We are a small workshop that prints mechanical toys in filament and makes each one to order, mostly for hobbyists and gift buyers. Customers keep asking for a wind-up tracked toy tank, and we would like one to offer.

1. We expect to make 20 a year, one at a time. There is no money for moulds.
2. Without its key it must fit a space 160 mm long, 100 mm wide and 95 mm high, and weigh no more than 250 g.
3. One winding should carry it at least 500 mm across a level table or hard floor. It should run straight and stay below 1 m/s.
4. It should sound like an engine as it runs. No batteries.
5. It is wound from the side with a removable key, and the tracks must stand still meanwhile. A strong hand, 1.5 N m at the end of winding, must break nothing.
6. It lives indoors at room temperature. After months on a shelf it should run as it did when new.
7. It should look like a hot-rod, and some of the working gears should be on show.
8. Fingers and grit are to be kept out of the clockwork.
9. Owners are eight and over. They should be able to open the hull with a small screwdriver and close it again without new parts.
10. It will sell at about €90, so material and bought-in parts should stay under €10 a tank. One person does all the bench work, with files and a pillar drill. Our printers scatter too much for press fits.

**Design reasoning**

**What half a metre asks of a spring**

The tank will weigh about 195 g, or 1.9 N. A spring that reaches 160 N mm over 450° stores 0.5 × 0.16 × 7.85 = 0.63 J. Spread over 500 mm, that is 1.26 N to spend on friction and on the anchor's beat; only a run can show whether it is enough. The other heavy load is the hand: 1.5 N m at the end of winding is nine times the spring's torque, so it must have its own path into the hull.

**A printed spring, geared up**

A bought steel spring would need stock and end fittings for 20 toys a year, and the €10 aim argues against it. I print a flat spiral in PLA. PETG is about a third less stiff and would give that much less torque.

The strip is 1.25 mm thick, 18.7 wide and about 580 long, and thickens to 1.55 toward its hub. At 450° (7.85 rad) the plain strip strains 1.25 × 7.85 / (2 × 580) = 0.85%. I estimate 1% at the worst place, and PLA springs back from about 1.2%; how many windings it bears is to be tested. PLA creeps under a lasting load, so the spring has no preload and the toy is put away run down.

A spring set straight on the driven axle would lay only 1.25 × 180 = 225 mm of track. I gear it up instead: 27 teeth drive 8, then 11 drive 12, which gives 3.09 axle turns for one of the spring. A winding then holds 1.25 × 3.09 × 180 = 696 mm. At full wind the axle gets at most 160 / 3.09 = 52 N mm, or 1.8 N at the chain.

**Winding without moving the tracks**

The key turns the arbor, and a twelve-tooth ratchet clicks past two pawls on the great wheel, which stands still. On release the ratchet pushes the pawls and takes the wheel along. An elastic band presses the pawls home; it is the only bought part.

The winding must end before the strip is overstrained. One lug on the hub and one on the wall could never allow a full turn, and at the 75° width I want for strength they allow 210°, or 325 mm of travel. A loose slider between the lug on the winding hub and the lug in the wall raises this to 450°, or 15 clicks.

The hand's excess torque passes from key to hub to slider to wall, past the spring and gears. The hub's lug meets the slider over 3.4 × 2.2 = 7.5 mm². At 11.9 mm radius, 1.5 N m gives 126 N, or 17 MPa, and 22 MPa when end play leaves only 1.7 of the 2.2 in contact. The push is one-sided, so it also presses the hub sideways, on to the arbor and the wall round it.

The key's shank is 32 long, so its wings turn about 6 mm outside the track.

**Pace and noise from one piece**

A fan could hold the speed down, but it would not tick. A rocking anchor does both jobs. The great wheel drives a compound gear of 8 and 19 teeth, then a seven-tooth pinion and an eight-point star that turns 9.2 times as fast. A heavy sector on the anchor slows its beat. At an estimated 90 full swings a second the tank makes 90 / 8 / 9.16 × 3.09 × 0.18 = 0.68 m/s.

The anchor is also where a thumb can stop the tank, since the spring drives the tracks as soon as the key is let go. The front of the belly plate is the button. From 29 mm above the floor its edges have 1.4 of room behind them in the walls' grooves, and about 6 N bends it the 0.6 to the heavy sector. A full spring pushes the star's root with 160 / 9.16 / 6 = 2.9 N, which the flanks turn into at most 5.8 N at the sector's rim. At a friction of 0.3 that takes 5.8 / 0.3 = 19 N, or 25 N with the bending, without any reserve. If it slips, the rim needs notches for the plate to catch.

**Tracks with few pins**

Each track loop is 330 mm long. At 15 mm pitch it has 22 links, so the tank has 44 pins to fit. A 10 mm pitch would need 68, and one person fits them all. Waisted inner links alternate with pairs of outer plates, so the number of links must be even. The pins are printed too; their split ends snap into caps.

Twelve-pocket sprockets stand 75 mm apart. The pockets are 9.5 across for 8.3 barrels, so a small pitch error does no harm. The teeth rise to the line between two barrels' centres, which makes the pockets 3.2 deep. The links' cheeks straddle the 7 mm sprocket with 0.4 at each side and guide the chain.

With no tensioner, track length depends on the holes. Links and plates are printed slightly fat and drilled in a jig, for 0.9 mm of slack per track. I estimate that the top run sags 4.6. The winding hub lies 5.0 below it. The 0.4 left is tight, so the jig's pitch must be proven on a first track.

**Fitting it between the tracks**

The hull is 43 wide: two 6 mm walls with 31 between them. Tracks of 19.2 over head and cap, with their pin ends 3.0 from the wall, bring the width to 88.4. The motor is a unit between a frame and a lid. It lies in 2.4 mm pockets of the walls, which hold it without fastenings.

Gears sit in layers across the hull, most wheels with 0.2 of end play at each end. Ribs on the frame and a pad on the lid keep the spring and the great wheel in their own layers. Both driven gears sit on the rear axle, where they can be seen from behind. A rigid axle turns both tracks alike, so the tank should run straight and doesn't steer.

For the hot-rod look there is a mock V engine on the deck with four pipes, two exhausts in the rear panel and a spoiler above them. A 1.5 mm belly plate closes the hull in front and below, back to 12 mm before the rear axle.

**Printing everything, pressing nothing**

At 20 a year, filament printing needs no moulds, and all printed pieces are PLA. Since press fits are out, pieces snap together or are shut in by others; only the pipes are glued. Running fits have 0.3 mm and hand fits 0.2. Axle bores are drilled, because they carry the rolling load.

Layers follow the load where it matters. The axles and arbor are printed lying on their flats, the spring flat so that each bead follows the coil, and the key flat along its shank.

**Building and opening it**

The motor is built up from its frame: output gear, star and anchor over their posts, then arbor, spring, great wheel, ratchet, pawls and band, then the remaining gears and the lid. Teeth, posts, bearings and pallets get PTFE grease; the catches and the heavy sector's rim stay dry.

The left wall lies on the bench and takes the driven axle, motor with engine cover, front axle, tie, belly plate and tail. Hub and slider follow, then the right wall and two hull pins. Each track is built round its two sprockets and pushed on whole.

To open the hull, a small screwdriver reaches the axle catches through a sprocket window, then the hull pins' tongues from below and the tie's barbs. There are no cables or hoses.

**Check against the brief**

One change called for below is not yet in the model: it has no clear cover at the rear.

- Volume, 20 a year without moulds, and no press fits: met.
- Size: met. At most 141.5 long as the chain goes round, 88.4 wide and 84.7 high, within 160, 100 and 95.
- Mass: met by estimate, 195 g of the 250 allowed; to be weighed.
- Travel of 500 mm: to be tested. I estimate 540 dry and 690 greased. It needs six or seven clicks before it starts by itself.
- Straight running: to be tested.
- Below 1 m/s: 0.68 m/s by estimate; to be tested at full wind, when the anchor swings fastest.
- Engine sound: to be tested. No batteries: met.
- Side winding: met. Tracks at rest: met only while the key turns. At each new grip on the key and until the tank is set down, a thumb must press the front of the belly plate on to the anchor. Its hold is to be tested, and so is whether it stays clear of the anchor when let go. It can't keep the spring wound on the shelf. Whether the workshop accepts a thumb here is still to be asked.
- 1.5 N m at the key: to be tested. The lugs can stand 22 MPa, but the hub's sideways push on the arbor's bearing and the wall's 1.1 mm skin is unproven. The key is 8 mm square, because a 6 mm shank, taken as a round, would see 16 × 1500 / (π × 6³) = 35 MPa in shear, close to what printed PLA bears. By the same sum 8 mm gives 15 MPa.
- Months on the shelf: to be tested, and only if stored run down, a condition not yet agreed. The stretched rubber band ages too and belongs in the test. Room temperature suits PLA, which softens near 60 °C. If the tank stops early, lifting it lets most of the rest run off.
- Hot-rod look with gears on show: met.
- Fingers and grit: met in front and under most of the motor, missed at the rear, where the bay is open behind and below to show the gears. Before release a cover of clear sheet, bent round the axle gears, which stand up to 4.3 mm out of the walls' outline, must close it, and come off with the screwdriver, which reaches the hull pins' tongues through this bay. Still to be worked out are a catch that lets it go before the walls part, and cheeks for the gaps that a bent sheet leaves beside the gears.
- Owners of eight and over: to be tested. The small caps rule out children under three, and the open gears can pinch older fingers too until they are covered.
- Opening with a screwdriver: provided for; how often the catches can be reused is to be tested.
- Cost: not costed. The printed spring and pins, the single bought part, or two with the clear sheet, and the lack of moulds serve it. Filament, band, sheet, glue and grease must be priced against the €10 before release.
- Files and a pillar drill: enough for the printed pieces, which are only drilled and deburred; how to bend the sheet is to be worked out.

Two more points stay open. Pushed backward, the tank winds itself to the stop and then skids; what pawls and teeth bear under a hand's weight must be worked out. With all play taken up, I estimate a contact ratio of only 1.03 at the escape pinion, so a file may take burrs off those teeth but must not shorten their tips. If they skip in a first motor, the axes must move closer.

design.py (build123d, millimetres) builds the pieces and their assembly, and ends with product, the parts list, where each made piece names the folder of its shop programs. Its other words: bodies: what moves as one, the first standing still; joins: how the copies of a body hold; joints: a tree, each at 0 in the pose drawn; loops: pins that close a linkage; couples: gears, screws, belts and cables; followers: pushed along until they touch; rolls: how it runs on the floor; springs: their two ends; order: each copy with the way it comes from, and how far; show: about six seconds of the product at work; along: threaded on before the wire is fixed; beside: lies by the product; pushed: stays until it is moved on; bends: pressed aside as the other moves; in_place: wound, tied or threaded where it sits; yearly: how many are made in a year; spec: the ratings, loads, sizes and flows of such a product; drives: what moves each axis. Part 1 of 2:

FILE: design.py
"""Wind-up tracked tank, printed in PLA. X runs across, Y forward, Z up."""
import math

from build123d import *


# Fits of printed pieces. A press fit would be smaller than the printer's scatter, so pieces snap or are shut in; only the pipes are glued.
SLIP = 0.2  # pushed on by hand
RUN = 0.3  # turns freely
END = 0.2  # end play of the motor's wheels, at each end
LEAD = 0.4  # lead-in chamfer
EASE = 0.3  # the same, at the mouth of a bore

# Pins and barbs; the chain pins have split ends
PIN_D = 4.6
PIN_FLATS = 4  # along the arms
NECK_D = 3.8
NECK_L = 1.6
SLIT = 1.2
SLIT_L = 14.5  # up to the barbs: snapping in loads the arms to 15 MPa
BARB = 0.5  # square to the neck, so that a pull doesn't close the arms; each catches 0.4
BARB_LAND = 0.3
BARB_L = 1.4
BARB_ROOM = 5.4

# Chain
PITCH = 15
LINKS = 22
LINK_D = 8.5
LINK_W = 11
WAIST = 6.6
CHEEK_T = 1.6
PLATE_T = 1.4
BARREL_D = 8.3
BARREL_BORE = PIN_D + RUN
PLATE_BORE = PIN_D + SLIP
SLACK = 0.04  # a link, pulled taut; the top run then sags 4.6, and the winding hub lies 5 under it
BARREL_PITCH = PITCH + SLACK - RUN
PLATE_PITCH = PITCH + SLACK - SLIP
SIDE_PLAY = 0.3  # at each side of an inner link
HEAD_T = 2.4
HEAD_BEVEL = 0.6
CAP_FLOOR = 1.4
PIN_KEY = (1.2, 3)  # width and reach; it keeps the slit in line with the pull
PIN_GRIP = LINK_W + 2 * (SIDE_PLAY + PLATE_T)
TRACK_X = 34.6
LINK_SWING = 110

# Sprockets and axles
POCKETS = 12
POCKET_STEP = 360 / POCKETS
PITCH_R = PITCH / 2 / math.sin(math.pi / POCKETS)
RUN_RISE = PITCH_R * math.cos(math.pi / POCKETS)
WHEELBASE = (LINKS - POCKETS) * PITCH / 2
AXLE_Z = RUN_RISE + LINK_D / 2
SPROCKET_D = 56  # the teeth stand up to the line between two barrels' centres, so the pockets are 3.2 deep
SPROCKET_T = 7
SPROCKET_FACE_X = TRACK_X + SPROCKET_T / 2
POCKET_D = 9.5  # 1.2 over the barrels, for a chain whose pitch is a little off
SEAT_PLAY = 0.07  # under a barrel that lies on the pitch circle
POCKET_R = PITCH_R + (POCKET_D - BARREL_D) / 2 - SEAT_PLAY
TOOTH_BEVEL = 1  # at both sides of each tip; it leads the links' cheeks on
WINDOW_BEVEL = 0.6
WINDOWS = 4
WINDOW_CORNERS = [(18, -4.8, 2), (18, 4.8, 2), (9, 0, 2.4)]  # along the radius, across it, corner radius
SPROCKET_HUB_D = 11.6
AXLE_D = 7
AXLE_BORE = AXLE_D + RUN
AXLE_FLAT = 2.4  # from the axis
SOCKET_FLOOR = 1.4
AXLE_END_X = SPROCKET_FACE_X - SOCKET_FLOOR - SLIP
CENTRE_HOLE = (4.4, 6.8)  # bore, countersink
TONGUE = (11.5, 1.5)  # length and thickness of the catch at each end of an axle; snapping on strains it 0.8%
TONGUE_SLIT = 0.7
TONGUE_BARB = (1.6, 0.55)  # long, high
RIDGE_L = 3  # in the sprocket's socket, behind the barb
RELEASE_W = 3  # a screwdriver reaches the barb from one window
REAR_TURN = 15
FRONT_TURN = -15
COLLAR_D = 13
COLLAR_W = 4.4
COLLAR_PIP = (3.6, 0.8)
AXLE_GEAR_W = 9.6
AXLE_GEAR_HUB = (10, 3.2)

# Hull
INNER_X = 15.5
WALL_T = 6
OUTER_X = INNER_X + WALL_T
SPROCKET_HUB_X = OUTER_X + 0.4
HULL_TOP = 67
HULL_BOTTOM = 22.5
HULL_REAR = -8
HULL_FRONT = 79  # at the top
HULL_FLARE = 4  # the rear end reaches so much further at the bottom
KEEL_Z = 13
KEEL_Y = (18, 74)
NOSE = (86, 26)
WALL_CHAMFER = (2.3, 3.3)
SEAM = 0.5  # chamfer of the upright edges at the rear
DECK_Z = 66.8
HULL_PIN_AT = (0.5, 63.1)
HULL_PIN_L = 19.4  # to the button at its end
HULL_PIN_NECK = (3.6, 2)  # diameter and length, behind the button
HULL_PIN_BUTTON = 1.7
HULL_PIN_ROOT = 0.2  # a cone under the button, which leaves a ledge of 0.3 to print
HULL_PIN_HEAD = (6.6, 1.8)
TENON_YS = (29, 72)
TENON = (6, 3, 2.4)  # long, deep, thick
TIE_AT = (74, 24.4)  # a bar that snaps into both walls
TIE = (6, 4)  # wide, thick
TIE_TONGUE = 2  # snapping in strains it 0.75%
TIE_SLIT = (0.9, 5)  # width, start from the middle
TIE_BARB = 0.7
TIE_RECESS = 2
BELLY_T = 1.5  # a plate that closes the underside and the nose
BELLY_INSET = 1.3
BELLY_REAR = 12
BELLY_GROOVE = 1.4
BRAKE = (29, 1.4)  # above this height the groove has so much room behind the plate, whose front a thumb presses on to the anchor

# Rear panel, exhausts and spoiler
PANEL_BOTTOM = 56.8
PANEL_FRONT = 10.5
PANEL_SETBACK = 0.3
PANEL_UNDER = [(0.5, PANEL_BOTTOM), (4.6, 62.2), (PANEL_FRONT, 66)]  # arches over the output gears
PANEL_TENON = (-5.2, 3, 5)  # middle, length, height
PANEL_TONGUE = (9.5, 1.2)  # length and thickness of the catch for each hull pin; snapping in strains it 0.85%
TRIANGLE_X = 7.4
TRIANGLE = (10.8, 7.8, 1)  # wide, high, deep
TRIANGLE_BASE_Z = 57.9
EXHAUST_X = 6.1
EXHAUST_Z = 71.4
EXHAUST_D = 11.6
EXHAUST_LIP_D = 9.8
EXHAUST_BORE = 8
EXHAUST_MOUTH_Y = -4.8
EXHAUST_L = 11
WING_EDGE = (-12.8, 84.6)  # top of the trailing edge
WING_TILT = 14
WING = (43, 12.8, 3.1)  # span, chord, thickness
NOTCH_X = 5.2
NOTCH_DEPTH = 1.6
NOTCH_RUN = 2
WING_RIB = (0.9, 0.5, 1.8)  # wide, proud, high; one at each peak of the zigzag
STRUT_T = 2.6
STRUT_KNEE = (-9.5, 76.3)
STRUT_FOOT = (0.5, PANEL_FRONT)
TAB_CORNER = (-3.2, 59)  # rear and bottom of the struts' tabs

# Engine cover
DECK_STEP = (23.5, 0.6)  # behind this Y the deck lies so much lower
COVER_UNDER = 62.6
ENGINE_Y = (41, 73.5)
ENGINE_HALF = [(13.5, 0), (13.5, 1.2), (4.4, 6.3), (2.6, 6.3), (0, 4.3)]  # half section above the deck
PORT_D = 6.4
PORT_DEPTH = 1
PORT_X = 8.8
PORT_PITCH = 10.2
STUB = (2.2, 6, 1.6)  # wide, long, high
STUB_PITCH = 9.6
PIPE_D = 3
PIPE_SOCKET_D = 2.2  # the plugs are glued in
LARGE_PIPE = (3.4, 3.9)  # off centre, bend radius
SMALL_PIPE = (8.4, 1.9)
LARGE_PLUG_L = 3
SMALL_PLUG_L = 2  # its socket ends short of the first port

# Gears: module, teeth, profile shift, tip diameter, root diameter. The tips are long, for a contact ratio over 1 with all play taken up.
# Teeth, posts, bearings and pallets get a film of PTFE grease; the catches and the heavy sector's rim stay dry.
PRESSURE_ANGLE = 20
CENTRE_PLAY = 0.4
AXLE_GEAR = (2, 12, 0, 28, 19)
OUTPUT_GEAR = (2, 11, 0.15, 27, 17.6)
GREAT_WHEEL = (1.5, 27, -0.1, 43.8, 36.4)
PINION = (1.5, 8, 0.35, 15.8, 8.6)  # of the output shaft and of the compound gear
COMPOUND_WHEEL = (1.25, 19, 0.05, 26.9, 20.6)
ESCAPE_PINION = (1.25, 7, 0.25, 11.6, 5.8)
TOOTH_THINNING = 0.1
TIP_ROOM = 0.6  # between teeth and what stands still

# Motor, in layers across the hull. With all end play taken up, the outer layers stay clear of the spring and the great wheel.
FRAME_T = 2.2  # frame and lid lie in pockets of the walls
FRAME_POCKET = FRAME_T + SLIP
FRAME_EDGE = 4.6  # round each post
FRAME_R = 19  # round the arbor
GEAR_T = 2.5
GEAR_X = INNER_X - END - GEAR_T  # inner face of the two outer layers of gears
SPRING_X = 1 - GEAR_X
SPRING_W = 18.7
SPRING_BOSS = (11, 0.5)  # keeps the great wheel off the coils
GREAT_X = SPRING_X + SPRING_W + SPRING_BOSS[1] + END / 2
GREAT_W = 4.4  # over its rim
GREAT_TEETH_W = 3.8  # they pass under the escape pinion by 1.5
PINION_X = GREAT_X + 0.5
WEB_T = 1.4
PAWL_T = GREAT_W - WEB_T - END
PAWL_X = GREAT_X + WEB_T + END / 2
KEEPER_R = 17.8  # a pad on the lid, which holds the great wheel's rim, the pawls and the band in their layer
RIB_BEARINGS = (65, 115, 205, 280)  # ribs on the frame, which hold the coils in theirs
RIB_W = 1.6
ARBOR_AT = (39, 42.5)
ARBOR_D = 8
ARBOR_FLAT = 2.7
ARBOR_COLLAR = (11, 2.2)
ARBOR_BOSS_D = 13
POST_D = 5
SPIGOT_D = 3.6
ESCAPE_POST = (3, 7)  # diameter and length of a short post on the frame and of one on the lid
EYE_POST = (7, 5)  # diameter, across flats
EYE_SEAT_D = 8.4  # on frame and lid
LID_FLOOR = 0.5  # under the hook
HOOK = 0.6  # depth of the notch in the spring's post; the whole post bends aside for it, with 10 MPa at its root
SLEEVE = (8.4, 7.2)  # diameter, across flats
ESCAPE_SLEEVE = (6.4, 4.9)
SLEEVE_NECK = (0.4, 1.2)  # deep, long
COMPOUND_BEARING = 10  # seen from the arbor
ESCAPE_BEARING = -100  # seen from the compound gear

# Mainspring. It has no preload, since PLA creeps under a load that stays.
STRIP_T = 1.25
STRIP_SWELL = (0.3, 2)  # it grows so much thicker over so many coils toward the hub
COIL_PITCH = 2.45
COIL_R = 22.3  # middle of the strip at the eye
COILS = 6.4
ROOT_GAP = 0.4  # between the hub and the strip where it leaves it
EYE_D = 10
EYE_BLEND = 5
EYE_BEARING = 225
SPRING_TORQUE = 0.16  # N m, fully wound

# Winding stop: a lug on the hub takes a loose slider round to a lug in the wall
STOP_LUG = 75  # degrees, each lug
STOP_SLIDER = 60
STOP_PLAY = 0.5  # degrees, at each end of the slider
WIND = 720 - 2 * (STOP_LUG + STOP_SLIDER)  # 15 clicks; the strip then strains 1%, and PLA springs back from 1.2%
STOP_BEARING = 240
STOP_T = 2.2
STOP_X = INNER_X + FRAME_POCKET
STOP_SKIN = 1.1
FLANGE_R = 9.8
HUB_LUG_R = 13.6  # a hand's 1.5 N m presses the lugs with 17 MPa
WALL_LUG_R = 14.1
RACE_R = 17.9

# Ratchet
RATCHET_TEETH = 12
RATCHET_TIP_R = 7.5
RATCHET_ROOT_R = 5.9
RATCHET_LAND = 3  # degrees
RATCHET_W = 4.9
POCKET_BORE = 33
PAWL_PIVOT_R = 11.6
PAWL_PEG_D = 4.6
PAWL_REACH = 48  # from the pivot to the tooth it holds, round the arbor
PAWL_DROP = 1.5  # degrees between the pawl and that tooth, so that it drops in
PAWL_BACK = [(PAWL_PIVOT_R, 0, 3.7), (10.3, PAWL_REACH, 1.5), (11, 88, 1.4)]  # hub, elbow, horn: radius, bearing, size
PAWL_ARM = 2.6  # half its width at the hub
BAND = (0.8, 2.4)

# Escapement. The star's shallow flanks push either pallet out, turning either way, up to a friction of 0.7.
STAR_TEETH = 8
STAR_TIP_R = 8
STAR_ROOT_R = 6
STAR_LAND = 3  # degrees
PALLET_SPAN = 2.5 * 360 / STAR_TEETH
ANCHOR_ARM = [(8, 1, 0.6), (10.8, 0.82, 1.3), (12.6, 0.45, 1.7)]  # pallet, heel, elbow: from the star's axis, share of the span, size
ANCHOR_HUB_D = 7.4
WEIGHT_R = 13.5
WEIGHT_ARC = (42, 180)  # start, from the line to the escape wheel, and extent
ANCHOR_SWING = 5.5  # each way from the middle, until a pallet lies in the star's root

# Winding hub and key
HUB_D = 17
HUB_END_X = 36
HUB_CONE = (10.8, 3)  # diameter at the tip, length
KEY_SQUARE = 8  # a hand's 1.5 N m shears it with 15 MPa
KEY_ROUND = 9.6  # over its corners, which pass the hub's round mouth
KEY_MOUTH = 3  # depth of the round, in front of the square
KEY_DEPTH = 7.5  # of the square
ARBOR_END_X = HUB_END_X - KEY_MOUTH - KEY_DEPTH - RUN
KEY_SHANK = 32
KEY_WING_D = 14
KEY_WING_SPREAD = 16
KEY_AT = (-70, 75, 0)


def polar(radius, angle, origin=(0, 0)):
    return (origin[0] + radius * math.cos(math.radians(angle)), origin[1] + radius * math.sin(math.radians(angle)))


def bearing(origin, point):
    return math.degrees(math.atan2(point[1] - origin[1], point[0] - origin[0]))


def centres(driver, follower):
    return driver[0] * (driver[1] + follower[1]) / 2 + CENTRE_PLAY


def apex(left, right, from_left, from_right):
    """The corner of a triangle that lies above its base."""
    base = math.dist(left, right)
    rise = math.degrees(math.acos((from_left**2 + base**2 - from_right**2) / (2 * from_left * base)))
    return polar(from_left, bearing(left, right) + rise, left)


def meshed(turn, gear, at, mate, mate_at):
    """The angle at which the mate has a gap opposite a tooth of the gear."""
    line = bearing(at, mate_at)
    return (line + 180 + (180 - (turn - line) * gear[1]) / mate[1]) % (360 / mate[1])


# Axes, as Y and Z, and the angles at which the teeth mesh
REAR_AT = (0, AXLE_Z)
FRONT_AT = (WHEELBASE, AXLE_Z)
OUTPUT_AT = apex(REAR_AT, ARBOR_AT, centres(AXLE_GEAR, OUTPUT_GEAR), centres(GREAT_WHEEL, PINION))
COMPOUND_AT = polar(centres(GREAT_WHEEL, PINION), COMPOUND_BEARING, ARBOR_AT)
ESCAPE_SPACING = centres(COMPOUND_WHEEL, ESCAPE_PINION)
ESCAPE_AT = polar(ESCAPE_SPACING, ESCAPE_BEARING, COMPOUND_AT)
EYE_R = COIL_R + (EYE_D - STRIP_T) / 2 + 0.2
EYE_AT = polar(EYE_R, EYE_BEARING, ARBOR_AT)
EYE_TURN = EYE_BEARING + 90
POSTS = (COMPOUND_AT, OUTPUT_AT)
OUTPUT_TURN = meshed(REAR_TURN + POCKET_STEP / 2, AXLE_GEAR, REAR_AT, OUTPUT_GEAR, OUTPUT_AT)
GREAT_TURN = meshed(OUTPUT_TURN, PINION, OUTPUT_AT, GREAT_WHEEL, ARBOR_AT)
COMPOUND_TURN = meshed(GREAT_TURN, GREAT_WHEEL, ARBOR_AT, PINION, COMPOUND_AT)
ESCAPE_TURN = meshed(COMPOUND_TURN, COMPOUND_WHEEL, COMPOUND_AT, ESCAPE_PINION, ESCAPE_AT)
PAWL_TURNS = (GREAT_TURN, GREAT_TURN + 180)
PAWLS_AT = [polar(PAWL_PIVOT_R, turn, ARBOR_AT) for turn in PAWL_TURNS]

ON_BED = (Align.CENTER, Align.CENTER, Align.MIN)
HANGING = (Align.CENTER, Align.CENTER, Align.MAX)
TONGUE_PLANE = Plane.XZ.rotated((0, 0, 180))  # the axle's tongue and the sprocket's ridge lie toward -X
EYE_PLACE = Location(EYE_AT, EYE_TURN)
HOOK_PLANE = Plane(EYE_PLACE * Plane.YZ.location)  # through the spring's post and the arbor


# Outlines that several pieces share


def gear_outline(gear, turn=0):
    """Involute spur teeth; the first points along X, or so many degrees past it."""
    module, teeth, shift, tip_d, root_d = gear
    pitch_r, alpha = module * teeth / 2, math.radians(PRESSURE_ANGLE)
    base_r, root_r, tip_r = pitch_r * math.cos(alpha), root_d / 2, tip_d / 2
    thick = module * (math.pi / 2 + 2 * shift * math.tan(alpha)) - TOOTH_THINNING
    start_r = max(base_r, root_r)
    flank = []
    for k in range(5):
        r = start_r + (tip_r - start_r) * (k / 4) ** 2
        roll = math.acos(min(base_r / r, 1))
        flank.append((r, math.degrees(thick / 2 / pitch_r + math.tan(alpha) - alpha - math.tan(roll) + roll)))
    step, foot, land, edges = 360 / teeth, flank[0][1], flank[-1][1], []
    for a in (turn + k * step for k in range(teeth)):
        for side in (-1, 1):
            edges.append(Edge.make_spline([Vector(polar(r, a + side * half)) for r, half in flank]))
            if root_r < start_r:
                edges.append(Edge.make_line(polar(root_r, a + side * foot), polar(start_r, a + side * foot)))
        edges.append(Edge.make_three_point_arc(*(polar(tip_r, a + k * land) for k in (-1, 0, 1))))
        edges.append(Edge.make_three_point_arc(*(polar(root_r, a + k) for k in (foot, step / 2, step - foot))))
    return upward(Face(Wire(edges)))


def upward(face):
    return face if face.normal_at().Z > 0 else -face


def wrapped(discs):
    """What a taut string encloses round discs (x, y, radius), given anticlockwise."""
    pairs = list(zip(discs, discs[1:] + discs[:1]))
    normals = [bearing(a, b) - math.degrees(math.acos((a[2] - b[2]) / math.dist(a[:2], b[:2]))) for a, b in pairs]
    edges = []
    for (a, b), normal, after in zip(pairs, normals, normals[1:] + normals[:1]):
        edges.append(Edge.make_line(polar(a[2], normal, a), polar(b[2], normal, b)))
        edges.append(Edge.make_three_point_arc(*(polar(b[2], normal + k * ((after - normal) % 360), b) for k in (0, 0.5, 1))))
    return upward(Face(Wire(edges)))


def flatted(diameter, flat, both=False, play=0):
    """A round with a flat toward -Y, or with two, as a shaft's section or, with play, a hub's bore."""
    with BuildSketch(mode=Mode.PRIVATE) as section:
        Circle((diameter + play) / 2)
        with Locations((0, -flat - play / 2)):
            Rectangle(2 * diameter, 2 * flat + play if both else 2 * diameter, align=(Align.CENTER, Align.MIN), mode=Mode.INTERSECT)
    return section.sketch


def outline(*points):
    return upward(Face(Wire.make_polygon(points)))


def sector(radius, start, extent):
    with BuildSketch(mode=Mode.PRIVATE) as slice_:
        with BuildLine():
            rim = CenterArc((0, 0), radius, start, extent)
            Polyline(rim @ 1, (0, 0), rim @ 0)
        make_face()
    return upward(slice_.face())


def barbed_stem(length):
    """A round that stands on Z = 0 and ends in a neck; past that length two square barbs stand out along Y, with a cone to lead them in."""
    flat, beyond, root = PIN_FLATS / 2, PIN_D / 2 + 0.1, length - SLIT_L
    with BuildPart(mode=Mode.PRIVATE) as stem:
        Cylinder(PIN_D / 2, length - NECK_L, align=ON_BED)
        with BuildSketch(Plane.YZ):
            add(outline((beyond, root - 1), (beyond, length), (flat, length), (flat, root)))
            mirror(about=Plane.YZ)
        extrude(amount=PIN_D, both=True, mode=Mode.SUBTRACT)
        Cylinder(NECK_D / 2, length, align=ON_BED)
        with BuildSketch(Plane.XY.offset(length)):
            SlotCenterToCenter(2 * BARB, NECK_D, rotation=90)
        extrude(amount=BARB_LAND)
        extrude(stem.faces().sort_by(Axis.Z)[-1], BARB_L - BARB_LAND, taper=30)
    return stem.part


def slit(length):
    """What is cut from a barbed stem of that length, so that its barbs can close."""
    with BuildPart(mode=Mode.PRIVATE) as gap:
        with BuildSketch(Plane.YZ), Locations((0, length)):
            SlotOverall(2 * SLIT_L, SLIT, rotation=90)
        extrude(amount=PIN_D, both=True)
    return gap.part


def from_below(at, z):
    """Where a hole starts that runs upward."""
    return Location((*at, z), (180, 0, 0))


def top_edges(piece):
    return piece.faces().sort_by(Axis.Z)[-1].edges()


def bed_edges(piece):
    return piece.faces().sort_by(Axis.Z)[0].edges()


def mouths(piece, *ends):
    """Edges of the bores in a piece's lowest (0) and highest (-1) faces."""
    levels = piece.faces().filter_by(Plane.XY).group_by(Axis.Z)
    return [edge for end in ends or (0, -1) for face in levels[end] for wire in face.inner_wires() for edge in wire.edges()]


# Chain


def link_outline():
    """Two eyes a pitch apart, with a hollow waist that runs into both."""
    hollow_r = (PITCH**2 + WAIST**2 - LINK_D**2) / (4 * (LINK_D - WAIST))
    normal = bearing((PITCH / 2, 0), (0, WAIST / 2 + hollow_r))
    x, y = polar(LINK_D / 2, normal, (PITCH / 2, 0))
    edges = []
    for s in (-1, 1):
        edges.append(Edge.make_three_point_arc((-x, s * y), (0, s * WAIST / 2), (x, s * y)))
        edges.append(Edge.make_three_point_arc((s * x, y), (s * (PITCH + LINK_D) / 2, 0), (s * x, -y)))
    return upward(Face(Wire(edges)))


def make_inner_link():
    gap = LINK_W - 2 * CHEEK_T
    with BuildPart() as link:
        with BuildSketch(Plane.XY.offset(-LINK_W / 2), Plane.XY.offset(gap / 2)):  # cheeks, which straddle the sprocket
            add(link_outline())
        extrude(amount=CHEEK_T)
        with GridLocations(PITCH, 0, 2, 1):
            Cylinder(BARREL_D / 2, gap)
        with GridLocations(BARREL_PITCH, 0, 2, 1):
            Hole(BARREL_BORE / 2)
        chamfer(mouths(link), EASE)
    return link.part


def make_outer_plate():
    key_w, key_reach = PIN_KEY
    with BuildPart() as plate:
        with BuildSketch():
            add(link_outline())
        extrude(amount=PLATE_T / 2, both=True)
        with GridLocations(PLATE_PITCH, 0, 2, 1):
            Hole(PLATE_BORE / 2)
        chamfer(mouths(plate), EASE)
        with GridLocations(PITCH - key_reach - SLIP, 0, 2, 1):  # keyways
            Box(key_reach + SLIP, key_w + RUN, PLATE_T, mode=Mode.SUBTRACT)
    return plate.part


def make_chain_pin():
    key_w, key_reach = PIN_KEY
    length, key_h = PIN_GRIP + CAP_FLOOR + SLIP / 2, PLATE_T - SLIP
    with BuildPart() as pin:
        Cylinder(LINK_D / 2, HEAD_T, align=ON_BED)
        chamfer(bed_edges(pin), HEAD_BEVEL)
        with Locations((0, 0, HEAD_T)):
            add(barbed_stem(length))
            add(slit(length), mode=Mode.SUBTRACT)
        with BuildSketch(Plane.YZ), Locations((0, HEAD_T)):  # key, with a lead-in
            add(outline((0, 0), (key_w / 2, 0), (key_w / 2, key_h - EASE), (key_w / 2 - EASE, key_h), (0, key_h)))
            mirror(about=Plane.YZ)
        extrude(amount=key_reach, dir=(1, 0, 0))
    return pin.part


def make_pin_cap():
    """Its hole is round, so it goes on at any angle."""
    with BuildPart() as cap:
        Cylinder(LINK_D / 2, HEAD_T, align=ON_BED)
        chamfer(top_edges(cap), HEAD_BEVEL)
        with Locations((0, 0, HEAD_T)):
            CounterBoreHole((NECK_D + SLIP) / 2, BARB_ROOM / 2, HEAD_T - CAP_FLOOR)
        chamfer(mouths(cap, 0), LEAD)
    return cap.part


# Sprockets and axles


def make_front_sprocket():
    """Outer face on Z = 0, hub upward. The axle's barb snaps behind a ridge in its socket."""
    tip, length = SPROCKET_D / 2, SPROCKET_FACE_X - SPROCKET_HUB_X
    barb_l, barb_h = TONGUE_BARB
    crest, catch = AXLE_D / 2 - barb_h + SLIP / 2, SOCKET_FLOOR + SLIP + barb_l + SLIP / 2
    with BuildPart() as wheel:
        with BuildSketch():
            Circle(tip)
            with PolarLocations(POCKET_R, POCKETS):
                Circle(POCKET_D / 2, mode=Mode.SUBTRACT)
            chamfer(vertices(), EASE)  # the teeth's corners are only broken
            with PolarLocations(0, WINDOWS):
                add(wrapped(WINDOW_CORNERS), mode=Mode.SUBTRACT)
        extrude(amount=SPROCKET_T)
        chamfer(mouths(wheel), WINDOW_BEVEL)
        with BuildSketch(Plane.XZ):  # bevels of the tips
            for face, way in ((0, 1), (SPROCKET_T, -1)):
                add(outline((tip - TOOTH_BEVEL, face), (tip + TOOTH_BEVEL, face), (tip + TOOTH_BEVEL, face + way * 2 * TOOTH_BEVEL)))
        revolve(axis=Axis.Z, mode=Mode.SUBTRACT)
        Cylinder(SPROCKET_HUB_D / 2, length, align=ON_BED)
        chamfer(top_edges(wheel), LEAD)
        with BuildSketch(Plane.XY.offset(SOCKET_FLOOR)):  # socket
            add(flatted(AXLE_D, AXLE_FLAT, play=SLIP))
        extrude(amount=length, mode=Mode.SUBTRACT)
        chamfer(mouths(wheel, -1), LEAD)
        with BuildSketch(TONGUE_PLANE):  # ridge
            add(outline((crest, catch), (AXLE_BORE / 2, catch), (AXLE_BORE / 2, catch + RIDGE_L + barb_l), (crest, catch + RIDGE_L)))
        extrude(amount=AXLE_FLAT, both=True)
        with Locations((0, 0, SOCKET_FLOOR)):  # way to the barb
            Box(WINDOW_CORNERS[-1][0], RELEASE_W, catch - SOCKET_FLOOR, align=(Align.MAX, Align.CENTER, Align.MIN), mode=Mode.SUBTRACT)
    return wheel.part


def make_rear_sprocket():
    with BuildPart() as wheel:
        add(make_front_sprocket())
        with Locations(Plane.XY.rotated((180, 0, 0))):
            CounterSinkHole(CENTRE_HOLE[0] / 2, CENTRE_HOLE[1] / 2, depth=SOCKET_FLOOR, counter_sink_angle=90)
    return wheel.part


def make_axle():
    """Whole where it leaves the walls. Deep in each socket a slit frees a barbed tongue, which bends along the layers."""
    (tongue_l, tongue_t), (barb_l, barb_h) = TONGUE, TONGUE_BARB
    rim, back, catch = AXLE_D / 2 + 0.1, AXLE_D / 2 - barb_h, barb_l - AXLE_END_X
    with BuildPart() as axle:
        Cylinder(AXLE_D / 2, 2 * AXLE_END_X)
        with Locations((0, -AXLE_FLAT, 0)):  # the long flat lies on the bed and carries the torque
            Box(AXLE_D, AXLE_D, 2 * AXLE_END_X, align=(Align.CENTER, Align.MAX, Align.CENTER), mode=Mode.SUBTRACT)
        chamfer(top_edges(axle) + bed_edges(axle), LEAD)
        with BuildSketch(TONGUE_PLANE), PolarLocations(0, 2):
            add(outline((rim, catch), (rim, catch + tongue_l + barb_l), (back, catch + tongue_l), (back, catch)))
            add(outline((rim, catch - BARB_LAND), (back - SLIP, -AXLE_END_X), (rim, -AXLE_END_X)))
            with Locations((back - tongue_t - TONGUE_SLIT / 2, catch)):
                SlotOverall(2 * tongue_l, TONGUE_SLIT, rotation=90)
        extrude(amount=AXLE_D, both=True, mode=Mode.SUBTRACT)
    return axle.part


def make_axle_gear():
    hub_d, hub_l = AXLE_GEAR_HUB
    with BuildPart() as gear:
        with BuildSketch():
            add(gear_outline(AXLE_GEAR, POCKET_STEP / 2))
        extrude(amount=AXLE_GEAR_W)
        Cylinder(hub_d / 2, AXLE_GEAR_W + hub_l, align=ON_BED)
        with BuildSketch():
            add(flatted(AXLE_D, AXLE_FLAT, play=SLIP))
        extrude(amount=AXLE_GEAR_W + hub_l, mode=Mode.SUBTRACT)
        chamfer(mouths(gear), EASE)
    return gear.part


def make_axle_collar():
    pip_d, pip_h = COLLAR_PIP
    with BuildPart() as collar:
        Cylinder(COLLAR_D / 2, COLLAR_W)
        chamfer(top_edges(collar) + bed_edges(collar), LEAD)
        with BuildSketch():
            add(flatted(AXLE_D, AXLE_FLAT, play=SLIP))
        extrude(amount=COLLAR_W, both=True, mode=Mode.SUBTRACT)
        chamfer(mouths(collar), EASE)
        with Locations(Plane.XZ.offset(-COLLAR_D / 2 - pip_h)):
            Cone(pip_d / 2 - pip_h - LEAD, pip_d / 2, pip_h + LEAD, align=ON_BED)
    return collar.part


# Hull


def hull_end(z):
    """How much further than at the top the hull's rear end reaches at that height."""
    return HULL_FLARE * (HULL_TOP - z) / (HULL_TOP - HULL_BOTTOM)


def hull_outline():
    return outline((HULL_REAR - HULL_FLARE, HULL_BOTTOM), (KEEL_Y[0] + KEEL_Z - HULL_BOTTOM, HULL_BOTTOM), *[(y, KEEL_Z) for y in KEEL_Y],
                   NOSE, (HULL_FRONT, HULL_TOP), (HULL_REAR, HULL_TOP))


def belly_section(grow=0):
    """A strip that follows the hull's outline, from the axle gears up to the engine cover."""
    with BuildSketch(mode=Mode.PRIVATE) as section:
        for inset, mode in ((BELLY_INSET - grow, Mode.ADD), (BELLY_INSET + BELLY_T + grow, Mode.SUBTRACT)):
            with BuildSketch(mode=mode):
                add(hull_outline())
                offset(amount=-inset, kind=Kind.INTERSECTION)
        with Locations((BELLY_REAR - grow, 0)):
            Rectangle(NOSE[0], COVER_UNDER - SLIP + grow, align=(Align.MIN, Align.MIN), mode=Mode.INTERSECT)
    return section.sketch


def make_left_wall():
    """X and Y are the hull's Y and Z; the inner face is Z = 0."""
    tenon_y, tenon_l, tenon_h = PANEL_TENON
    mortise = 2 * (TENON[1] + LEAD)
    with BuildPart() as wall:
        with BuildSketch():
            add(hull_outline())
        extrude(amount=-WALL_T)
        chamfer(wall.faces().sort_by(Axis.X)[0].edges().filter_by(Plane.XY), SEAM)
        with BuildSketch(Plane.YZ):  # bevel along the top
            add(outline((HULL_TOP, -WALL_T), (HULL_TOP, WALL_CHAMFER[0] - WALL_T), (HULL_TOP - WALL_CHAMFER[1], -WALL_T)))
        extrude(amount=2 * HULL_FRONT, both=True, mode=Mode.SUBTRACT)
        with Locations(REAR_AT, FRONT_AT):
            CounterSinkHole(AXLE_BORE / 2, AXLE_BORE / 2 + LEAD, counter_sink_angle=90)
        with Locations(HULL_PIN_AT):
            Hole((PIN_D + RUN) / 2)
        with Locations(*[(y, COVER_UNDER + TENON[2] / 2) for y in TENON_YS]):  # mortises for the engine cover
            Box(TENON[0] + RUN, TENON[2] + RUN, mortise, mode=Mode.SUBTRACT)
        with Locations((tenon_y, PANEL_BOTTOM + tenon_h / 2)):  # and for the rear panel
            Box(tenon_l + RUN, tenon_h + RUN, mortise, mode=Mode.SUBTRACT)
        with BuildSketch():  # pocket for the motor
            add(frame_plate(RUN / 2))
        extrude(amount=-FRAME_POCKET, mode=Mode.SUBTRACT)
        with BuildSketch():  # groove for the belly plate
            add(belly_section(RUN / 2))
        extrude(amount=-BELLY_GROOVE, mode=Mode.SUBTRACT)
        with BuildSketch():  # room behind the plate's front, which is the brake's button
            add(Location((-BRAKE[1], 0, 0)) * belly_section(RUN / 2))
            with Locations((BELLY_REAR, BRAKE[0])):
                Rectangle(NOSE[0], HULL_TOP, align=(Align.MIN, Align.MIN), mode=Mode.INTERSECT)
        extrude(amount=-BELLY_GROOVE, mode=Mode.SUBTRACT)
        with Locations((*TIE_AT, -WALL_T)):  # slot for the tie and recess for its barbs
            Box(TIE[0] + RUN, TIE[1] + RUN, WALL_T, align=ON_BED, mode=Mode.SUBTRACT)
            with Locations((TIE_BARB, 0)):
                Box(TIE[0] + RUN, TIE[1] + RUN, TIE_RECESS, align=ON_BED, mode=Mode.SUBTRACT)
    return wall.part


def make_right_wall():
    with BuildPart() as wall:
        add(make_left_wall())
        mirror(about=Plane.XY, mode=Mode.REPLACE)
        with BuildSketch(), Locations(ARBOR_AT):  # race of the winding stop, with its lug
            add(sector(RACE_R, STOP_BEARING, 360 - STOP_LUG))
            Circle(WALL_LUG_R)
        extrude(amount=WALL_T - STOP_SKIN, mode=Mode.SUBTRACT)
        with Locations(ARBOR_AT):
            Hole(HUB_D / 2 + LEAD)
    return wall.part


def make_front_tie():
    """A flat bar with a barbed tongue at each end."""
    half, catch = TIE[0] / 2, OUTER_X - TIE_RECESS + SLIP
    tip = catch + BARB_L
    with BuildPart() as tie:
        with BuildSketch():
            add(outline((0, -half), (tip - LEAD, -half), (tip, LEAD - half), (tip, half - 0.1), (catch + BARB_LAND, half + TIE_BARB), (catch, half + TIE_BARB), (catch, half), (0, half)))
            with Locations((catch, half - TIE_TONGUE - TIE_SLIT[0] / 2)):
                SlotOverall(2 * (catch - TIE_SLIT[1]), TIE_SLIT[0], mode=Mode.SUBTRACT)
            mirror(about=Plane.YZ)
        extrude(amount=TIE[1] / 2, both=True, dir=(0, 0, 1))
    return tie.part


def make_belly_plate():
    """It keeps fingers and grit out of the clockwork; its edges lie in grooves of the walls."""
    with BuildPart() as belly:
        with BuildSketch(Plane.YZ):
            add(belly_section())
        extrude(amount=INNER_X + BELLY_GROOVE - SLIP, both=True)
        ends = belly.faces().sort_by(Axis.X)
        chamfer(ends[0].edges() + ends[-1].edges(), EASE)
    return belly.part


def make_hull_pin():
    """Solid; the rear panel's tongue drops in behind its button, at any angle."""
    (head_d, head_t), (neck_d, neck_l) = HULL_PIN_HEAD, HULL_PIN_NECK
    with BuildPart() as pin:
        Cylinder(head_d / 2, head_t, align=ON_BED)
        with Locations((0, 0, head_t)):  # shank and neck
            Cylinder(PIN_D / 2, HULL_PIN_L - neck_l, align=ON_BED)
            Cylinder(neck_d / 2, HULL_PIN_L, align=ON_BED)
        with Locations((0, 0, head_t + HULL_PIN_L)):  # button
            Cylinder(PIN_D / 2, HULL_PIN_BUTTON, align=ON_BED)
            Cone(neck_d / 2, neck_d / 2 + HULL_PIN_ROOT, HULL_PIN_ROOT, align=HANGING)
        chamfer(bed_edges(pin), LEAD)
        chamfer(top_edges(pin), HEAD_BEVEL)
        Cone(1.6, 0.7, 1, align=ON_BED, mode=Mode.SUBTRACT)
    return pin.part


def exhaust():
    """A tube with a raised lip; its mouth is Z = 0."""
    with BuildPart(mode=Mode.PRIVATE) as tube:
        Cylinder(EXHAUST_D / 2, EXHAUST_L, align=HANGING)
        chamfer(bed_edges(tube), 1)
        Cylinder(EXHAUST_LIP_D / 2, 0.6, align=ON_BED)
    return tube.part


def make_rear_panel():
    top_y, bottom_y = (HULL_REAR + PANEL_SETBACK - hull_end(z) for z in (DECK_Z, PANEL_BOTTOM))
    wide, high, deep = TRIANGLE
    tenon_y, tenon_l, tenon_h = PANEL_TENON
    (tongue_l, tongue_t), (pin_y, pin_z) = PANEL_TONGUE, HULL_PIN_AT
    catch, face_y, roof = OUTER_X - HULL_PIN_L + RUN / 2, pin_y - PLATE_BORE / 2, pin_z + (PIN_D + RUN) / 2
    root, back_y, front_y = catch + tongue_l, face_y - tongue_t - TONGUE_SLIT, face_y + BARB + TONGUE_SLIT
    crown_y = polar(PLATE_BORE / 2, 45, HULL_PIN_AT)[0]  # from here the bore is bridged
    with BuildPart() as panel:
        with BuildSketch(Plane.YZ):
            add(outline((top_y, DECK_Z), (bottom_y, PANEL_BOTTOM), *PANEL_UNDER, (PANEL_FRONT, DECK_Z)))
        extrude(amount=INNER_X, both=True)
        chamfer(panel.faces().sort_by(Axis.Y)[0].edges().filter_by(Plane.YZ), SEAM)
        with Locations((0, tenon_y, PANEL_BOTTOM)):  # tenons
            Box(2 * (INNER_X + TENON[1]), tenon_l, tenon_h, align=ON_BED)
        ends = panel.edges().group_by(Axis.X)
        chamfer(ends[0] + ends[-1], LEAD)
        rear_face = Plane((0, bottom_y, PANEL_BOTTOM), x_dir=(1, 0, 0), z_dir=(0, PANEL_BOTTOM - DECK_Z, top_y - bottom_y))
        with BuildSketch(rear_face):
            with Locations(*[(side * TRIANGLE_X, TRIANGLE_BASE_Z - PANEL_BOTTOM) for side in (-1, 1)]):
                add(outline((-wide / 2, 0), (wide / 2, 0), (0, high)))
        extrude(amount=-deep, taper=30, mode=Mode.SUBTRACT)
        for side in (-1, 1):
            with Locations(Plane.XZ.offset(-EXHAUST_MOUTH_Y) * Location((side * EXHAUST_X, EXHAUST_Z))):
                add(exhaust())
                Cylinder(EXHAUST_BORE / 2, 2 * (EXHAUST_L - 2.5), mode=Mode.SUBTRACT)
            with Locations((side * INNER_X, TAB_CORNER[0] - SLIP, TAB_CORNER[1] - SLIP / 2)):  # seat for the spoiler's tab
                Box(2 * STRUT_T + SLIP, 2 * PANEL_FRONT, DECK_Z - TAB_CORNER[1] + SLIP / 2, align=(Align.CENTER, Align.MIN, Align.MIN), mode=Mode.SUBTRACT)
        with Locations(Plane.YZ * Location(HULL_PIN_AT)):  # bore for the hull pins
            Cylinder(PLATE_BORE / 2, 2 * INNER_X, mode=Mode.SUBTRACT)
        with BuildSketch(Plane.YZ):  # room for the tongues; a screwdriver frees them from below
            add(outline((back_y, PANEL_BOTTOM), (front_y, PANEL_BOTTOM), (front_y, pin_z), (crown_y, pin_z), (crown_y, roof), (back_y, roof)))
        extrude(amount=root, both=True, mode=Mode.SUBTRACT)
        with BuildSketch(Plane.XY.offset(PANEL_BOTTOM)):  # two barbed tongues, which bend along the layers
            add(outline((catch, face_y - tongue_t), (root, face_y - tongue_t), (root, face_y), (catch + BARB_L, face_y),
                        (catch + BARB_LAND, face_y + BARB), (catch, face_y + BARB)))
            mirror(about=Plane.YZ)
        extrude(amount=roof - TONGUE_SLIT - PANEL_BOTTOM, dir=(0, 0, 1))
    return panel.part


# The spoiler is built with the top of its wing on Z = 0 and the trailing edge along X.
WING_PLACE = Location((0, *WING_EDGE), (-WING_TILT, 0, 0))


def under_wing(y, z):
    """A point of the hull's side view, in the spoiler's own."""
    return polar(math.dist(WING_EDGE, (y, z)), bearing(WING_EDGE, (y, z)) + WING_TILT)


def make_spoiler():
    span, chord, thick = WING
    knee = under_wing(*STRUT_KNEE)
    tab_y, tab_z = TAB_CORNER
    (low_y, low_z), (high_y, high_z) = PANEL_UNDER[:2]
    leg = [(STRUT_KNEE[0] + 1.6, STRUT_KNEE[1] - 2.6), (STRUT_FOOT[0], DECK_Z),
           (tab_y, DECK_Z), TAB_CORNER, (low_y + (high_y - low_y) * (tab_z - low_z) / (high_z - low_z), tab_z), *PANEL_UNDER[1:],  # tab, locked by the hull pin
           (STRUT_FOOT[1], DECK_Z), (STRUT_FOOT[0], STRUT_KNEE[1] - 1.4)]
    with BuildPart() as spoiler:
        with BuildSketch(Plane.YZ.offset(INNER_X)):  # strut
            add(outline((knee[0], -thick), knee, *[under_wing(*point) for point in leg], (chord, knee[1] + 1), (chord, -thick)))
            with Locations(under_wing(*HULL_PIN_AT)):
                Circle((PIN_D + RUN) / 2, mode=Mode.SUBTRACT)
        extrude(amount=-STRUT_T)
        with BuildSketch(Plane.XY.offset(-thick)):  # the strut splays out to the wing's tip
            with Locations((span / 2, 0)):
                Rectangle(span / 2 - INNER_X + STRUT_T, chord, align=(Align.MAX, Align.MIN))
        with BuildSketch(Plane.XY.offset(knee[1] + 1)):
            with Locations((INNER_X, knee[0])):
                Rectangle(STRUT_T, chord - knee[0], align=(Align.MAX, Align.MIN))
        loft()
        mirror(about=Plane.YZ)
        Box(span, chord, thick, align=(Align.CENTER, Align.MIN, Align.MAX))
        with BuildSketch(Plane.XZ):  # zigzag in the trailing edge
            with Locations((-NOTCH_X, 0), (NOTCH_X, 0)):
                add(outline((0.3 - NOTCH_X, 0), (0, -NOTCH_DEPTH), (NOTCH_X - 0.3, 0)))
        extrude(amount=chord, dir=(0, NOTCH_RUN, NOTCH_DEPTH), mode=Mode.SUBTRACT)
        with GridLocations(2 * NOTCH_X, 0, 3, 1):
            Box(*WING_RIB, align=(Align.CENTER, Align.MAX, Align.MAX))
    return spoiler.part


def make_engine_cover():
    """The deck's top is Z = 0."""
    under, rear = COVER_UNDER - DECK_Z, PANEL_FRONT + SLIP
    step_y, step = DECK_STEP
    (foot_x, foot_z), (ridge_x, ridge_z) = ENGINE_HALF[1:3]
    middle = sum(ENGINE_Y) / 2
    with BuildPart() as cover:
        with BuildSketch(Plane.YZ):
            add(outline((rear, under), (HULL_FRONT, under), (HULL_FRONT, -step), (HULL_FRONT - step, 0), (step_y + step, 0), (step_y, -step), (rear, -step)))
        extrude(amount=INNER_X, both=True)
        with Locations(*[(0, y, under) for y in TENON_YS]):  # tenons
            Box(2 * (INNER_X + TENON[1]), TENON[0], TENON[2], align=ON_BED)
        ends = cover.edges().group_by(Axis.X)
        chamfer(ends[0] + ends[-1], LEAD)
        with BuildSketch(Plane.XZ.offset(-ENGINE_Y[0])):  # two banks of a mock V engine
            add(outline(*ENGINE_HALF, *[(-x, z) for x, z in ENGINE_HALF[-2::-1]]))
        extrude(amount=ENGINE_Y[0] - ENGINE_Y[1])
        port_z = foot_z + (ridge_z - foot_z) * (foot_x - PORT_X) / (foot_x - ridge_x)
        for side in (-1, 1):
            with BuildSketch(Plane((side * PORT_X, middle, port_z), x_dir=(0, 1, 0), z_dir=(side * (ridge_z - foot_z), 0, foot_x - ridge_x))):
                with GridLocations(PORT_PITCH, 0, 3, 1):
                    Circle(PORT_D / 2)
            extrude(amount=-PORT_DEPTH, taper=30, mode=Mode.SUBTRACT)
            with BuildSketch(Plane.YZ.offset(side * (foot_x - 0.5))):  # wedges along the foot of each bank
                with Locations((middle - STUB[1] / 2 - 1, 0)), GridLocations(STUB_PITCH, 0, 4, 1):
                    add(outline((0, 0), (STUB[1], 0), (STUB[1], 0.3), (1.2, STUB[2]), (0, STUB[2])))
            extrude(amount=side * STUB[0])
        for (x, bend), plug_l in ((LARGE_PIPE, LARGE_PLUG_L), (SMALL_PIPE, SMALL_PLUG_L)):
            with BuildSketch(Plane.XZ.offset(-ENGINE_Y[0])):  # sockets for the pipes
                with Locations((-x, bend), (x, bend)):
                    Circle(PIPE_SOCKET_D / 2)
            extrude(amount=-plug_l - LEAD, mode=Mode.SUBTRACT)
        with BuildSketch(Plane.YZ), Locations((ARBOR_AT[0], ARBOR_AT[1] - DECK_Z)):  # room for the great wheel and the spring
            Circle(COIL_R + TIP_ROOM)
        extrude(amount=GEAR_X, both=True, mode=Mode.SUBTRACT)
        with BuildSketch(Plane.YZ.offset(GEAR_X - TIP_ROOM), Plane.YZ.offset(-INNER_X)), Locations((OUTPUT_AT[0], OUTPUT_AT[1] - DECK_Z)):  # and for the output gears
            Circle(OUTPUT_GEAR[3] / 2 + TIP_ROOM)
        extrude(amount=INNER_X - GEAR_X + TIP_ROOM, mode=Mode.SUBTRACT)
    return cover.part


def pipe(bend, plug_l):
    """A quarter bend that rises from Y = 0 and runs along +X into the engine block at X = 0."""
    straight = 1.4
    with BuildPart() as elbow:
        with BuildSketch(Plane.XZ):
            with Locations((-straight - bend, 0)):
                Circle(PIPE_D / 2)
        revolve(axis=Axis((-straight, 0, 0), (0, 0, -1)), revolution_arc=90)
        for start, diameter, length in ((-straight, PIPE_D, straight), (0, PIPE_SOCKET_D - SLIP, plug_l)):
            with BuildSketch(Plane.YZ.offset(start)):
                with Locations((bend, 0)):
                    Circle(diameter / 2)
            extrude(amount=length)
        chamfer(elbow.faces().sort_by(Axis.X)[-1].edges(), 0.3)
    return elbow.part


def make_large_pipe():
    return pipe(LARGE_PIPE[1], LARGE_PLUG_L)


def make_small_pipe():
    return pipe(SMALL_PIPE[1], SMALL_PLUG_L)


# Motor. Each piece's Z runs across the hull toward the winding hub.


def frame_plate(grow=0):
    corners = [(EYE_AT, FRAME_EDGE), (ESCAPE_AT, FRAME_EDGE), (COMPOUND_AT, FRAME_EDGE), (ARBOR_AT, FRAME_R), (OUTPUT_AT, FRAME_EDGE)]
    with BuildSketch(mode=Mode.PRIVATE) as plate:
        add(wrapped([(*at, radius + grow) for at, radius in corners]))
        with Locations(REAR_AT):  # it passes the axle gears on its way in
            Circle(AXLE_GEAR[3] / 2 + TIP_ROOM - grow, mode=Mode.SUBTRACT)
    return plate.sketch


def escape_post():
    with BuildPart(mode=Mode.PRIVATE) as post:
        Cylinder(ESCAPE_POST[0] / 2, ESCAPE_POST[1], align=ON_BED)
        chamfer(top_edges(post), HEAD_BEVEL)
    return post.part


def make_motor_frame():
    """The plate's inner face is Z = 0. The spring's post has flats, which hold its eye from turning, and snaps into the lid."""
    span, seat = 2 * INNER_X, INNER_X + SPRING_X - END
    catch = span + LID_FLOOR + SLIP / 2
    rib_start, rim, notch = ARBOR_COLLAR[0] / 2 + TIP_ROOM, PIN_D / 2 + 0.1, PIN_D / 2 - HOOK
    with BuildPart() as frame:
        with BuildSketch():
            add(frame_plate())
        extrude(amount=-FRAME_T)
        with Locations(ESCAPE_AT):
            add(escape_post())
        with Locations(*POSTS):
            Cylinder(POST_D / 2, span, align=ON_BED)
            Cylinder(SPIGOT_D / 2, span + FRAME_T - SLIP, align=ON_BED)
        chamfer(frame.edges().group_by(Axis.Z)[-1], EASE)
        with BuildSketch(EYE_PLACE):
            add(flatted(EYE_POST[0], EYE_POST[1] / 2, both=True))
        extrude(amount=seat + SPRING_W)
        chamfer(frame.faces().sort_by_distance((*EYE_AT, seat + SPRING_W))[0].edges(), EASE)
        with Locations(EYE_PLACE):
            Cylinder(EYE_SEAT_D / 2, seat, align=ON_BED)
            Cylinder(PIN_D / 2, catch + BARB_L, align=ON_BED)
        with BuildSketch(HOOK_PLANE):  # notch and lead-in of the hook, on the side toward which the spring pulls
            add(outline((rim, catch), (notch, catch), (notch, catch - RIDGE_L), (rim, catch - RIDGE_L - HOOK)))
            add(outline((rim, catch + BARB_LAND), (rim, catch + BARB_L), (notch - SLIP, catch + BARB_L)))
        extrude(amount=PIN_D / 2, both=True, mode=Mode.SUBTRACT)
        with Locations(*[Location(polar(rib_start, turn, ARBOR_AT), turn) for turn in RIB_BEARINGS]):
            Box(FRAME_R - rib_start - LEAD, RIB_W, seat, align=(Align.MIN, Align.CENTER, Align.MIN))
        with Locations(ARBOR_AT):
            Cylinder(ARBOR_BOSS_D / 2, seat - ARBOR_COLLAR[1], align=ON_BED)
        with Locations((*ARBOR_AT, seat - ARBOR_COLLAR[1])):
            Hole((ARBOR_D + RUN) / 2)
        chamfer(bed_edges(frame), EASE)
    return frame.part


def make_motor_lid():
    """The plate's inner face is Z = 0. A pad and a sleeve reach down to the great wheel and to the spring's eye."""
    pad, recess = (INNER_X - END - x for x in (GREAT_X + GREAT_W, PAWL_X + RATCHET_W))
    sleeve = INNER_X - END - SPRING_X - SPRING_W
    rim, crest = (PIN_D + RUN) / 2 + 0.1, PIN_D / 2 - HOOK + SLIP / 2
    with BuildPart() as lid:
        with BuildSketch():
            add(frame_plate())
        extrude(amount=FRAME_T)
        with BuildSketch():
            with Locations(ARBOR_AT):
                Circle(KEEPER_R)
            for at, gear in ((OUTPUT_AT, OUTPUT_GEAR), (COMPOUND_AT, COMPOUND_WHEEL)):
                with Locations(at):
                    Circle(gear[3] / 2 + TIP_ROOM, mode=Mode.SUBTRACT)
        extrude(amount=-pad)
        with Locations(EYE_AT):
            Cylinder(EYE_SEAT_D / 2, sleeve, align=HANGING)
        with BuildSketch(EYE_PLACE), Locations((0, -HOOK / 2)):  # slot, in which the spring's post bends aside
            SlotCenterToCenter(HOOK, PIN_D + RUN, rotation=90)
        extrude(amount=sleeve, both=True, mode=Mode.SUBTRACT)
        with BuildSketch(HOOK_PLANE):  # ridge, over which its hook snaps
            add(outline((crest, LID_FLOOR), (rim, LID_FLOOR), (rim, LID_FLOOR - RIDGE_L), (crest, LID_FLOOR - NECK_L)))
        extrude(amount=PIN_D / 2, both=True)
        with Locations(from_below(ESCAPE_AT, 0)):
            add(escape_post())
        with Locations(from_below(ARBOR_AT, -recess)):
            CounterSinkHole((ARBOR_D + RUN) / 2, (ARBOR_D + RUN) / 2 + EASE, counter_sink_angle=90)
            Cylinder(RATCHET_TIP_R + TIP_ROOM, pad, align=ON_BED, mode=Mode.SUBTRACT)
        with Locations(*[from_below(at, 0) for at in POSTS]):
            CounterSinkHole((SPIGOT_D + SLIP) / 2, (SPIGOT_D + SLIP) / 2 + EASE, counter_sink_angle=90)
        chamfer(top_edges(lid) + mouths(lid, 0), EASE)
    return lid.part


def make_arbor():
    collar_d, collar_t = ARBOR_COLLAR
    with BuildPart() as arbor:
        with Locations((0, 0, ARBOR_END_X)):
            Cylinder(ARBOR_D / 2, ARBOR_END_X + INNER_X + FRAME_T - END, align=HANGING)
        chamfer(top_edges(arbor) + bed_edges(arbor), LEAD)
        with Locations((0, 0, SPRING_X - collar_t)):
            Cylinder(collar_d / 2, collar_t, align=ON_BED)
        split(bisect_by=Plane.XZ.offset(ARBOR_FLAT), keep=Keep.BOTTOM)
    return arbor.part

def make_mainspring():
    """Printed as it lies run down: a spiral that winds outward clockwise. The hub is a snail that the first coil lies down on."""
    swell, swell_coils = STRIP_SWELL
    steps = 8 * round(COILS)

    def radius(coil, side):
        return COIL_R - COIL_PITCH * coil + side * (STRIP_T + swell * max(0, 1 - (COILS - coil) / swell_coils)) / 2

    outer, inner = ([polar(radius(COILS * k / steps, side), EYE_BEARING + 360 * COILS * k / steps) for k in range(steps + 1)] for side in (1, -1))
    fall = radius(COILS, 1) - radius(COILS, -1) + ROOT_GAP
    snail = [polar(radius(COILS, 1) - fall * k / 8, EYE_BEARING + 360 * COILS + 45 * k) for k in range(9)]
    root = polar(ROOT_GAP / 2, EYE_BEARING + 360 * COILS + 90, polar(radius(COILS, -1) - ROOT_GAP / 2, EYE_BEARING + 360 * COILS))
    with BuildPart() as spring:
        with BuildSketch():
            with BuildLine():
                for points in (outer, inner, snail, (snail[-1], root, inner[-1])):
                    for k in range(0, len(points) - 1, 2):
                        ThreePointArc(*points[k:k + 3])
                Line(outer[0], inner[0])
            make_face()
            add(flatted(ARBOR_D, ARBOR_FLAT, play=RUN), rotation=GREAT_TURN, mode=Mode.SUBTRACT)
            with Locations(Location(polar(EYE_R, EYE_BEARING), EYE_TURN)):
                Circle(EYE_D / 2)
                add(flatted(EYE_POST[0], EYE_POST[1] / 2, both=True, play=RUN), mode=Mode.SUBTRACT)
            fillet(vertices().sort_by_distance(polar(COIL_R + STRIP_T / 2, EYE_BEARING + 10))[0], EYE_BLEND)
        extrude(amount=SPRING_W, dir=(0, 0, 1))
        with BuildSketch(Plane.XY.offset(SPRING_W)):
            Circle(SPRING_BOSS[0] / 2)
            add(flatted(ARBOR_D, ARBOR_FLAT, play=RUN), rotation=GREAT_TURN, mode=Mode.SUBTRACT)
        extrude(amount=SPRING_BOSS[1], dir=(0, 0, 1))
        chamfer(mouths(spring, 0), EASE)
    return spring.part


def make_great_wheel():
    with BuildPart() as wheel:
        with BuildSketch():
            add(gear_outline(GREAT_WHEEL))
        extrude(amount=GREAT_TEETH_W)
        Cylinder(GREAT_WHEEL[4] / 2 - SLIP, GREAT_W, align=ON_BED)
        Hole((ARBOR_D + RUN) / 2)
        with Locations((0, 0, WEB_T)):
            Cylinder(POCKET_BORE / 2, GREAT_W, align=ON_BED, mode=Mode.SUBTRACT)
            with PolarLocations(PAWL_PIVOT_R, 2):  # pegs, with a cone at the root
                Cylinder(PAWL_PEG_D / 2, END / 2 + PAWL_T, align=ON_BED)
                Cone(PAWL_PEG_D / 2 + LEAD, PAWL_PEG_D / 2, LEAD, align=ON_BED)
        chamfer(mouths(wheel) + wheel.edges().group_by(Axis.Z)[-2].filter_by(GeomType.CIRCLE), EASE)
    return wheel.part


def make_ratchet_wheel():
    step = 360 / RATCHET_TEETH
    tooth = ((RATCHET_ROOT_R, 0), (RATCHET_TIP_R, 0), (RATCHET_TIP_R, RATCHET_LAND))
    with BuildPart() as wheel:
        with BuildSketch():
            add(outline(*[polar(r, PAWL_REACH + k * step + a) for k in range(RATCHET_TEETH) for r, a in tooth]))
            add(flatted(ARBOR_D, ARBOR_FLAT, play=SLIP), mode=Mode.SUBTRACT)
        extrude(amount=RATCHET_W)
        chamfer(mouths(wheel), EASE)
    return wheel.part


def pawl_back(turn=0, grow=0):
    return [(*polar(r, turn + a), size + grow) for r, a, size in PAWL_BACK]


def make_pawl():
    (hub, elbow, horn), face = pawl_back(), PAWL_REACH - PAWL_DROP
    with BuildPart() as pawl:
        with BuildSketch(), Locations((-PAWL_PIVOT_R, 0)):
            with Locations(hub[:2]):
                Circle(hub[2])
            add(wrapped([(*hub[:2], PAWL_ARM), elbow]))
            add(wrapped([elbow, horn]))
            add(outline(polar(RATCHET_ROOT_R + SLIP, face), polar(9.6, 20), elbow[:2], polar(9.4, face)))
        extrude(amount=PAWL_T)
        Hole((PAWL_PEG_D + RUN) / 2)
        chamfer(mouths(pawl, 0), LEAD)
    return pawl.part


def make_elastic_band():
    """As it lies stretched round the backs of both pawls."""
    with BuildPart() as band:
        with BuildSketch():
            add(wrapped(pawl_back(0, BAND[0]) + pawl_back(180, BAND[0])))
            add(wrapped(pawl_back(0) + pawl_back(180)), mode=Mode.SUBTRACT)
        extrude(amount=BAND[1])
    return band.part


def output_seat(play=0):
    """Three flats, the middle one in line with a tooth: the output gear goes on only in step with the shaft's own, either way up."""
    diameter, flats = SLEEVE
    with BuildSketch(mode=Mode.PRIVATE) as section:
        add(flatted(diameter, flats / 2, both=True, play=play))
        add(flatted(diameter, flats / 2, play=play), rotation=90, mode=Mode.INTERSECT)
    return section.sketch


def spindle(layers, sleeve, post_d, seat=None):
    """Gears from the lid downward, as (teeth, from X, to X), on a sleeve with two flats, or that seat, for the wheel at its other end."""
    with BuildPart() as shaft:
        for gear, start, end in layers:
            with BuildSketch(Plane.XY.offset(start)):
                add(gear_outline(gear))
            extrude(amount=end - start)
        if sleeve:
            neck_depth, neck_l = SLEEVE_NECK
            with Locations((0, 0, layers[-1][1] - neck_l)):
                Cone(sleeve[0] / 2, sleeve[0] / 2 - neck_depth, neck_l, align=ON_BED)
                Cylinder(sleeve[0] / 2, layers[-1][1] - neck_l + GEAR_X, align=HANGING)
            with BuildSketch(Plane.XY.offset(-GEAR_X)):
                add(seat or flatted(sleeve[0], sleeve[1] / 2, both=True))
            extrude(amount=-GEAR_T)
        Hole((post_d + RUN) / 2)
        chamfer(mouths(shaft), 0.2)
    return shaft.part


def make_output_shaft():
    return spindle([(OUTPUT_GEAR, GEAR_X, GEAR_X + GEAR_T), (PINION, PINION_X, GEAR_X)], SLEEVE, POST_D, output_seat())


def make_compound_gear():
    return spindle([(COMPOUND_WHEEL, GEAR_X, GEAR_X + GEAR_T), (PINION, PINION_X, GEAR_X)], None, POST_D)


def make_escape_pinion():
    return spindle([(ESCAPE_PINION, GEAR_X, GEAR_X + GEAR_T)], ESCAPE_SLEEVE, ESCAPE_POST[0])


def make_output_gear():
    with BuildPart() as gear:
        with BuildSketch():
            add(gear_outline(OUTPUT_GEAR))
            add(output_seat(SLIP), mode=Mode.SUBTRACT)
        extrude(amount=GEAR_T)
        chamfer(mouths(gear), EASE)
    return gear.part


def make_escape_wheel():
    step = 360 / STAR_TEETH
    tooth = ((STAR_TIP_R, -STAR_LAND / 2), (STAR_TIP_R, STAR_LAND / 2), (STAR_ROOT_R, step / 2))
    with BuildPart() as wheel:
        with BuildSketch():
            add(outline(*[polar(r, k * step + a) for k in range(STAR_TEETH) for r, a in tooth]))
            add(flatted(ESCAPE_SLEEVE[0], ESCAPE_SLEEVE[1] / 2, both=True, play=SLIP), mode=Mode.SUBTRACT)
        extrude(amount=GEAR_T)
        chamfer(mouths(wheel), EASE)
    return wheel.part


def make_anchor():
    """The escape wheel lies along +X. Two pallets rock in its teeth; the heavy sector slows the beat."""
    foot = -GEAR_X - GEAR_T
    with BuildPart() as anchor:
        with BuildSketch():
            for side in (-1, 1):
                arm = [(*polar(r, 180 + side * part * PALLET_SPAN / 2, (ESCAPE_SPACING, 0)), size) for r, part, size in ANCHOR_ARM] + [(0, 0, 3)]
                for pair in zip(arm, arm[1:]):
                    add(wrapped(list(pair)))
        extrude(amount=GEAR_T)
        with BuildSketch():
            add(sector(WEIGHT_R, *WEIGHT_ARC))
        extrude(amount=SPRING_X + SPRING_W - foot)
        Cylinder(ANCHOR_HUB_D / 2, PINION_X - END - foot, align=ON_BED)
        Hole((POST_D + RUN) / 2)
        chamfer(mouths(anchor), EASE)
    return anchor.part
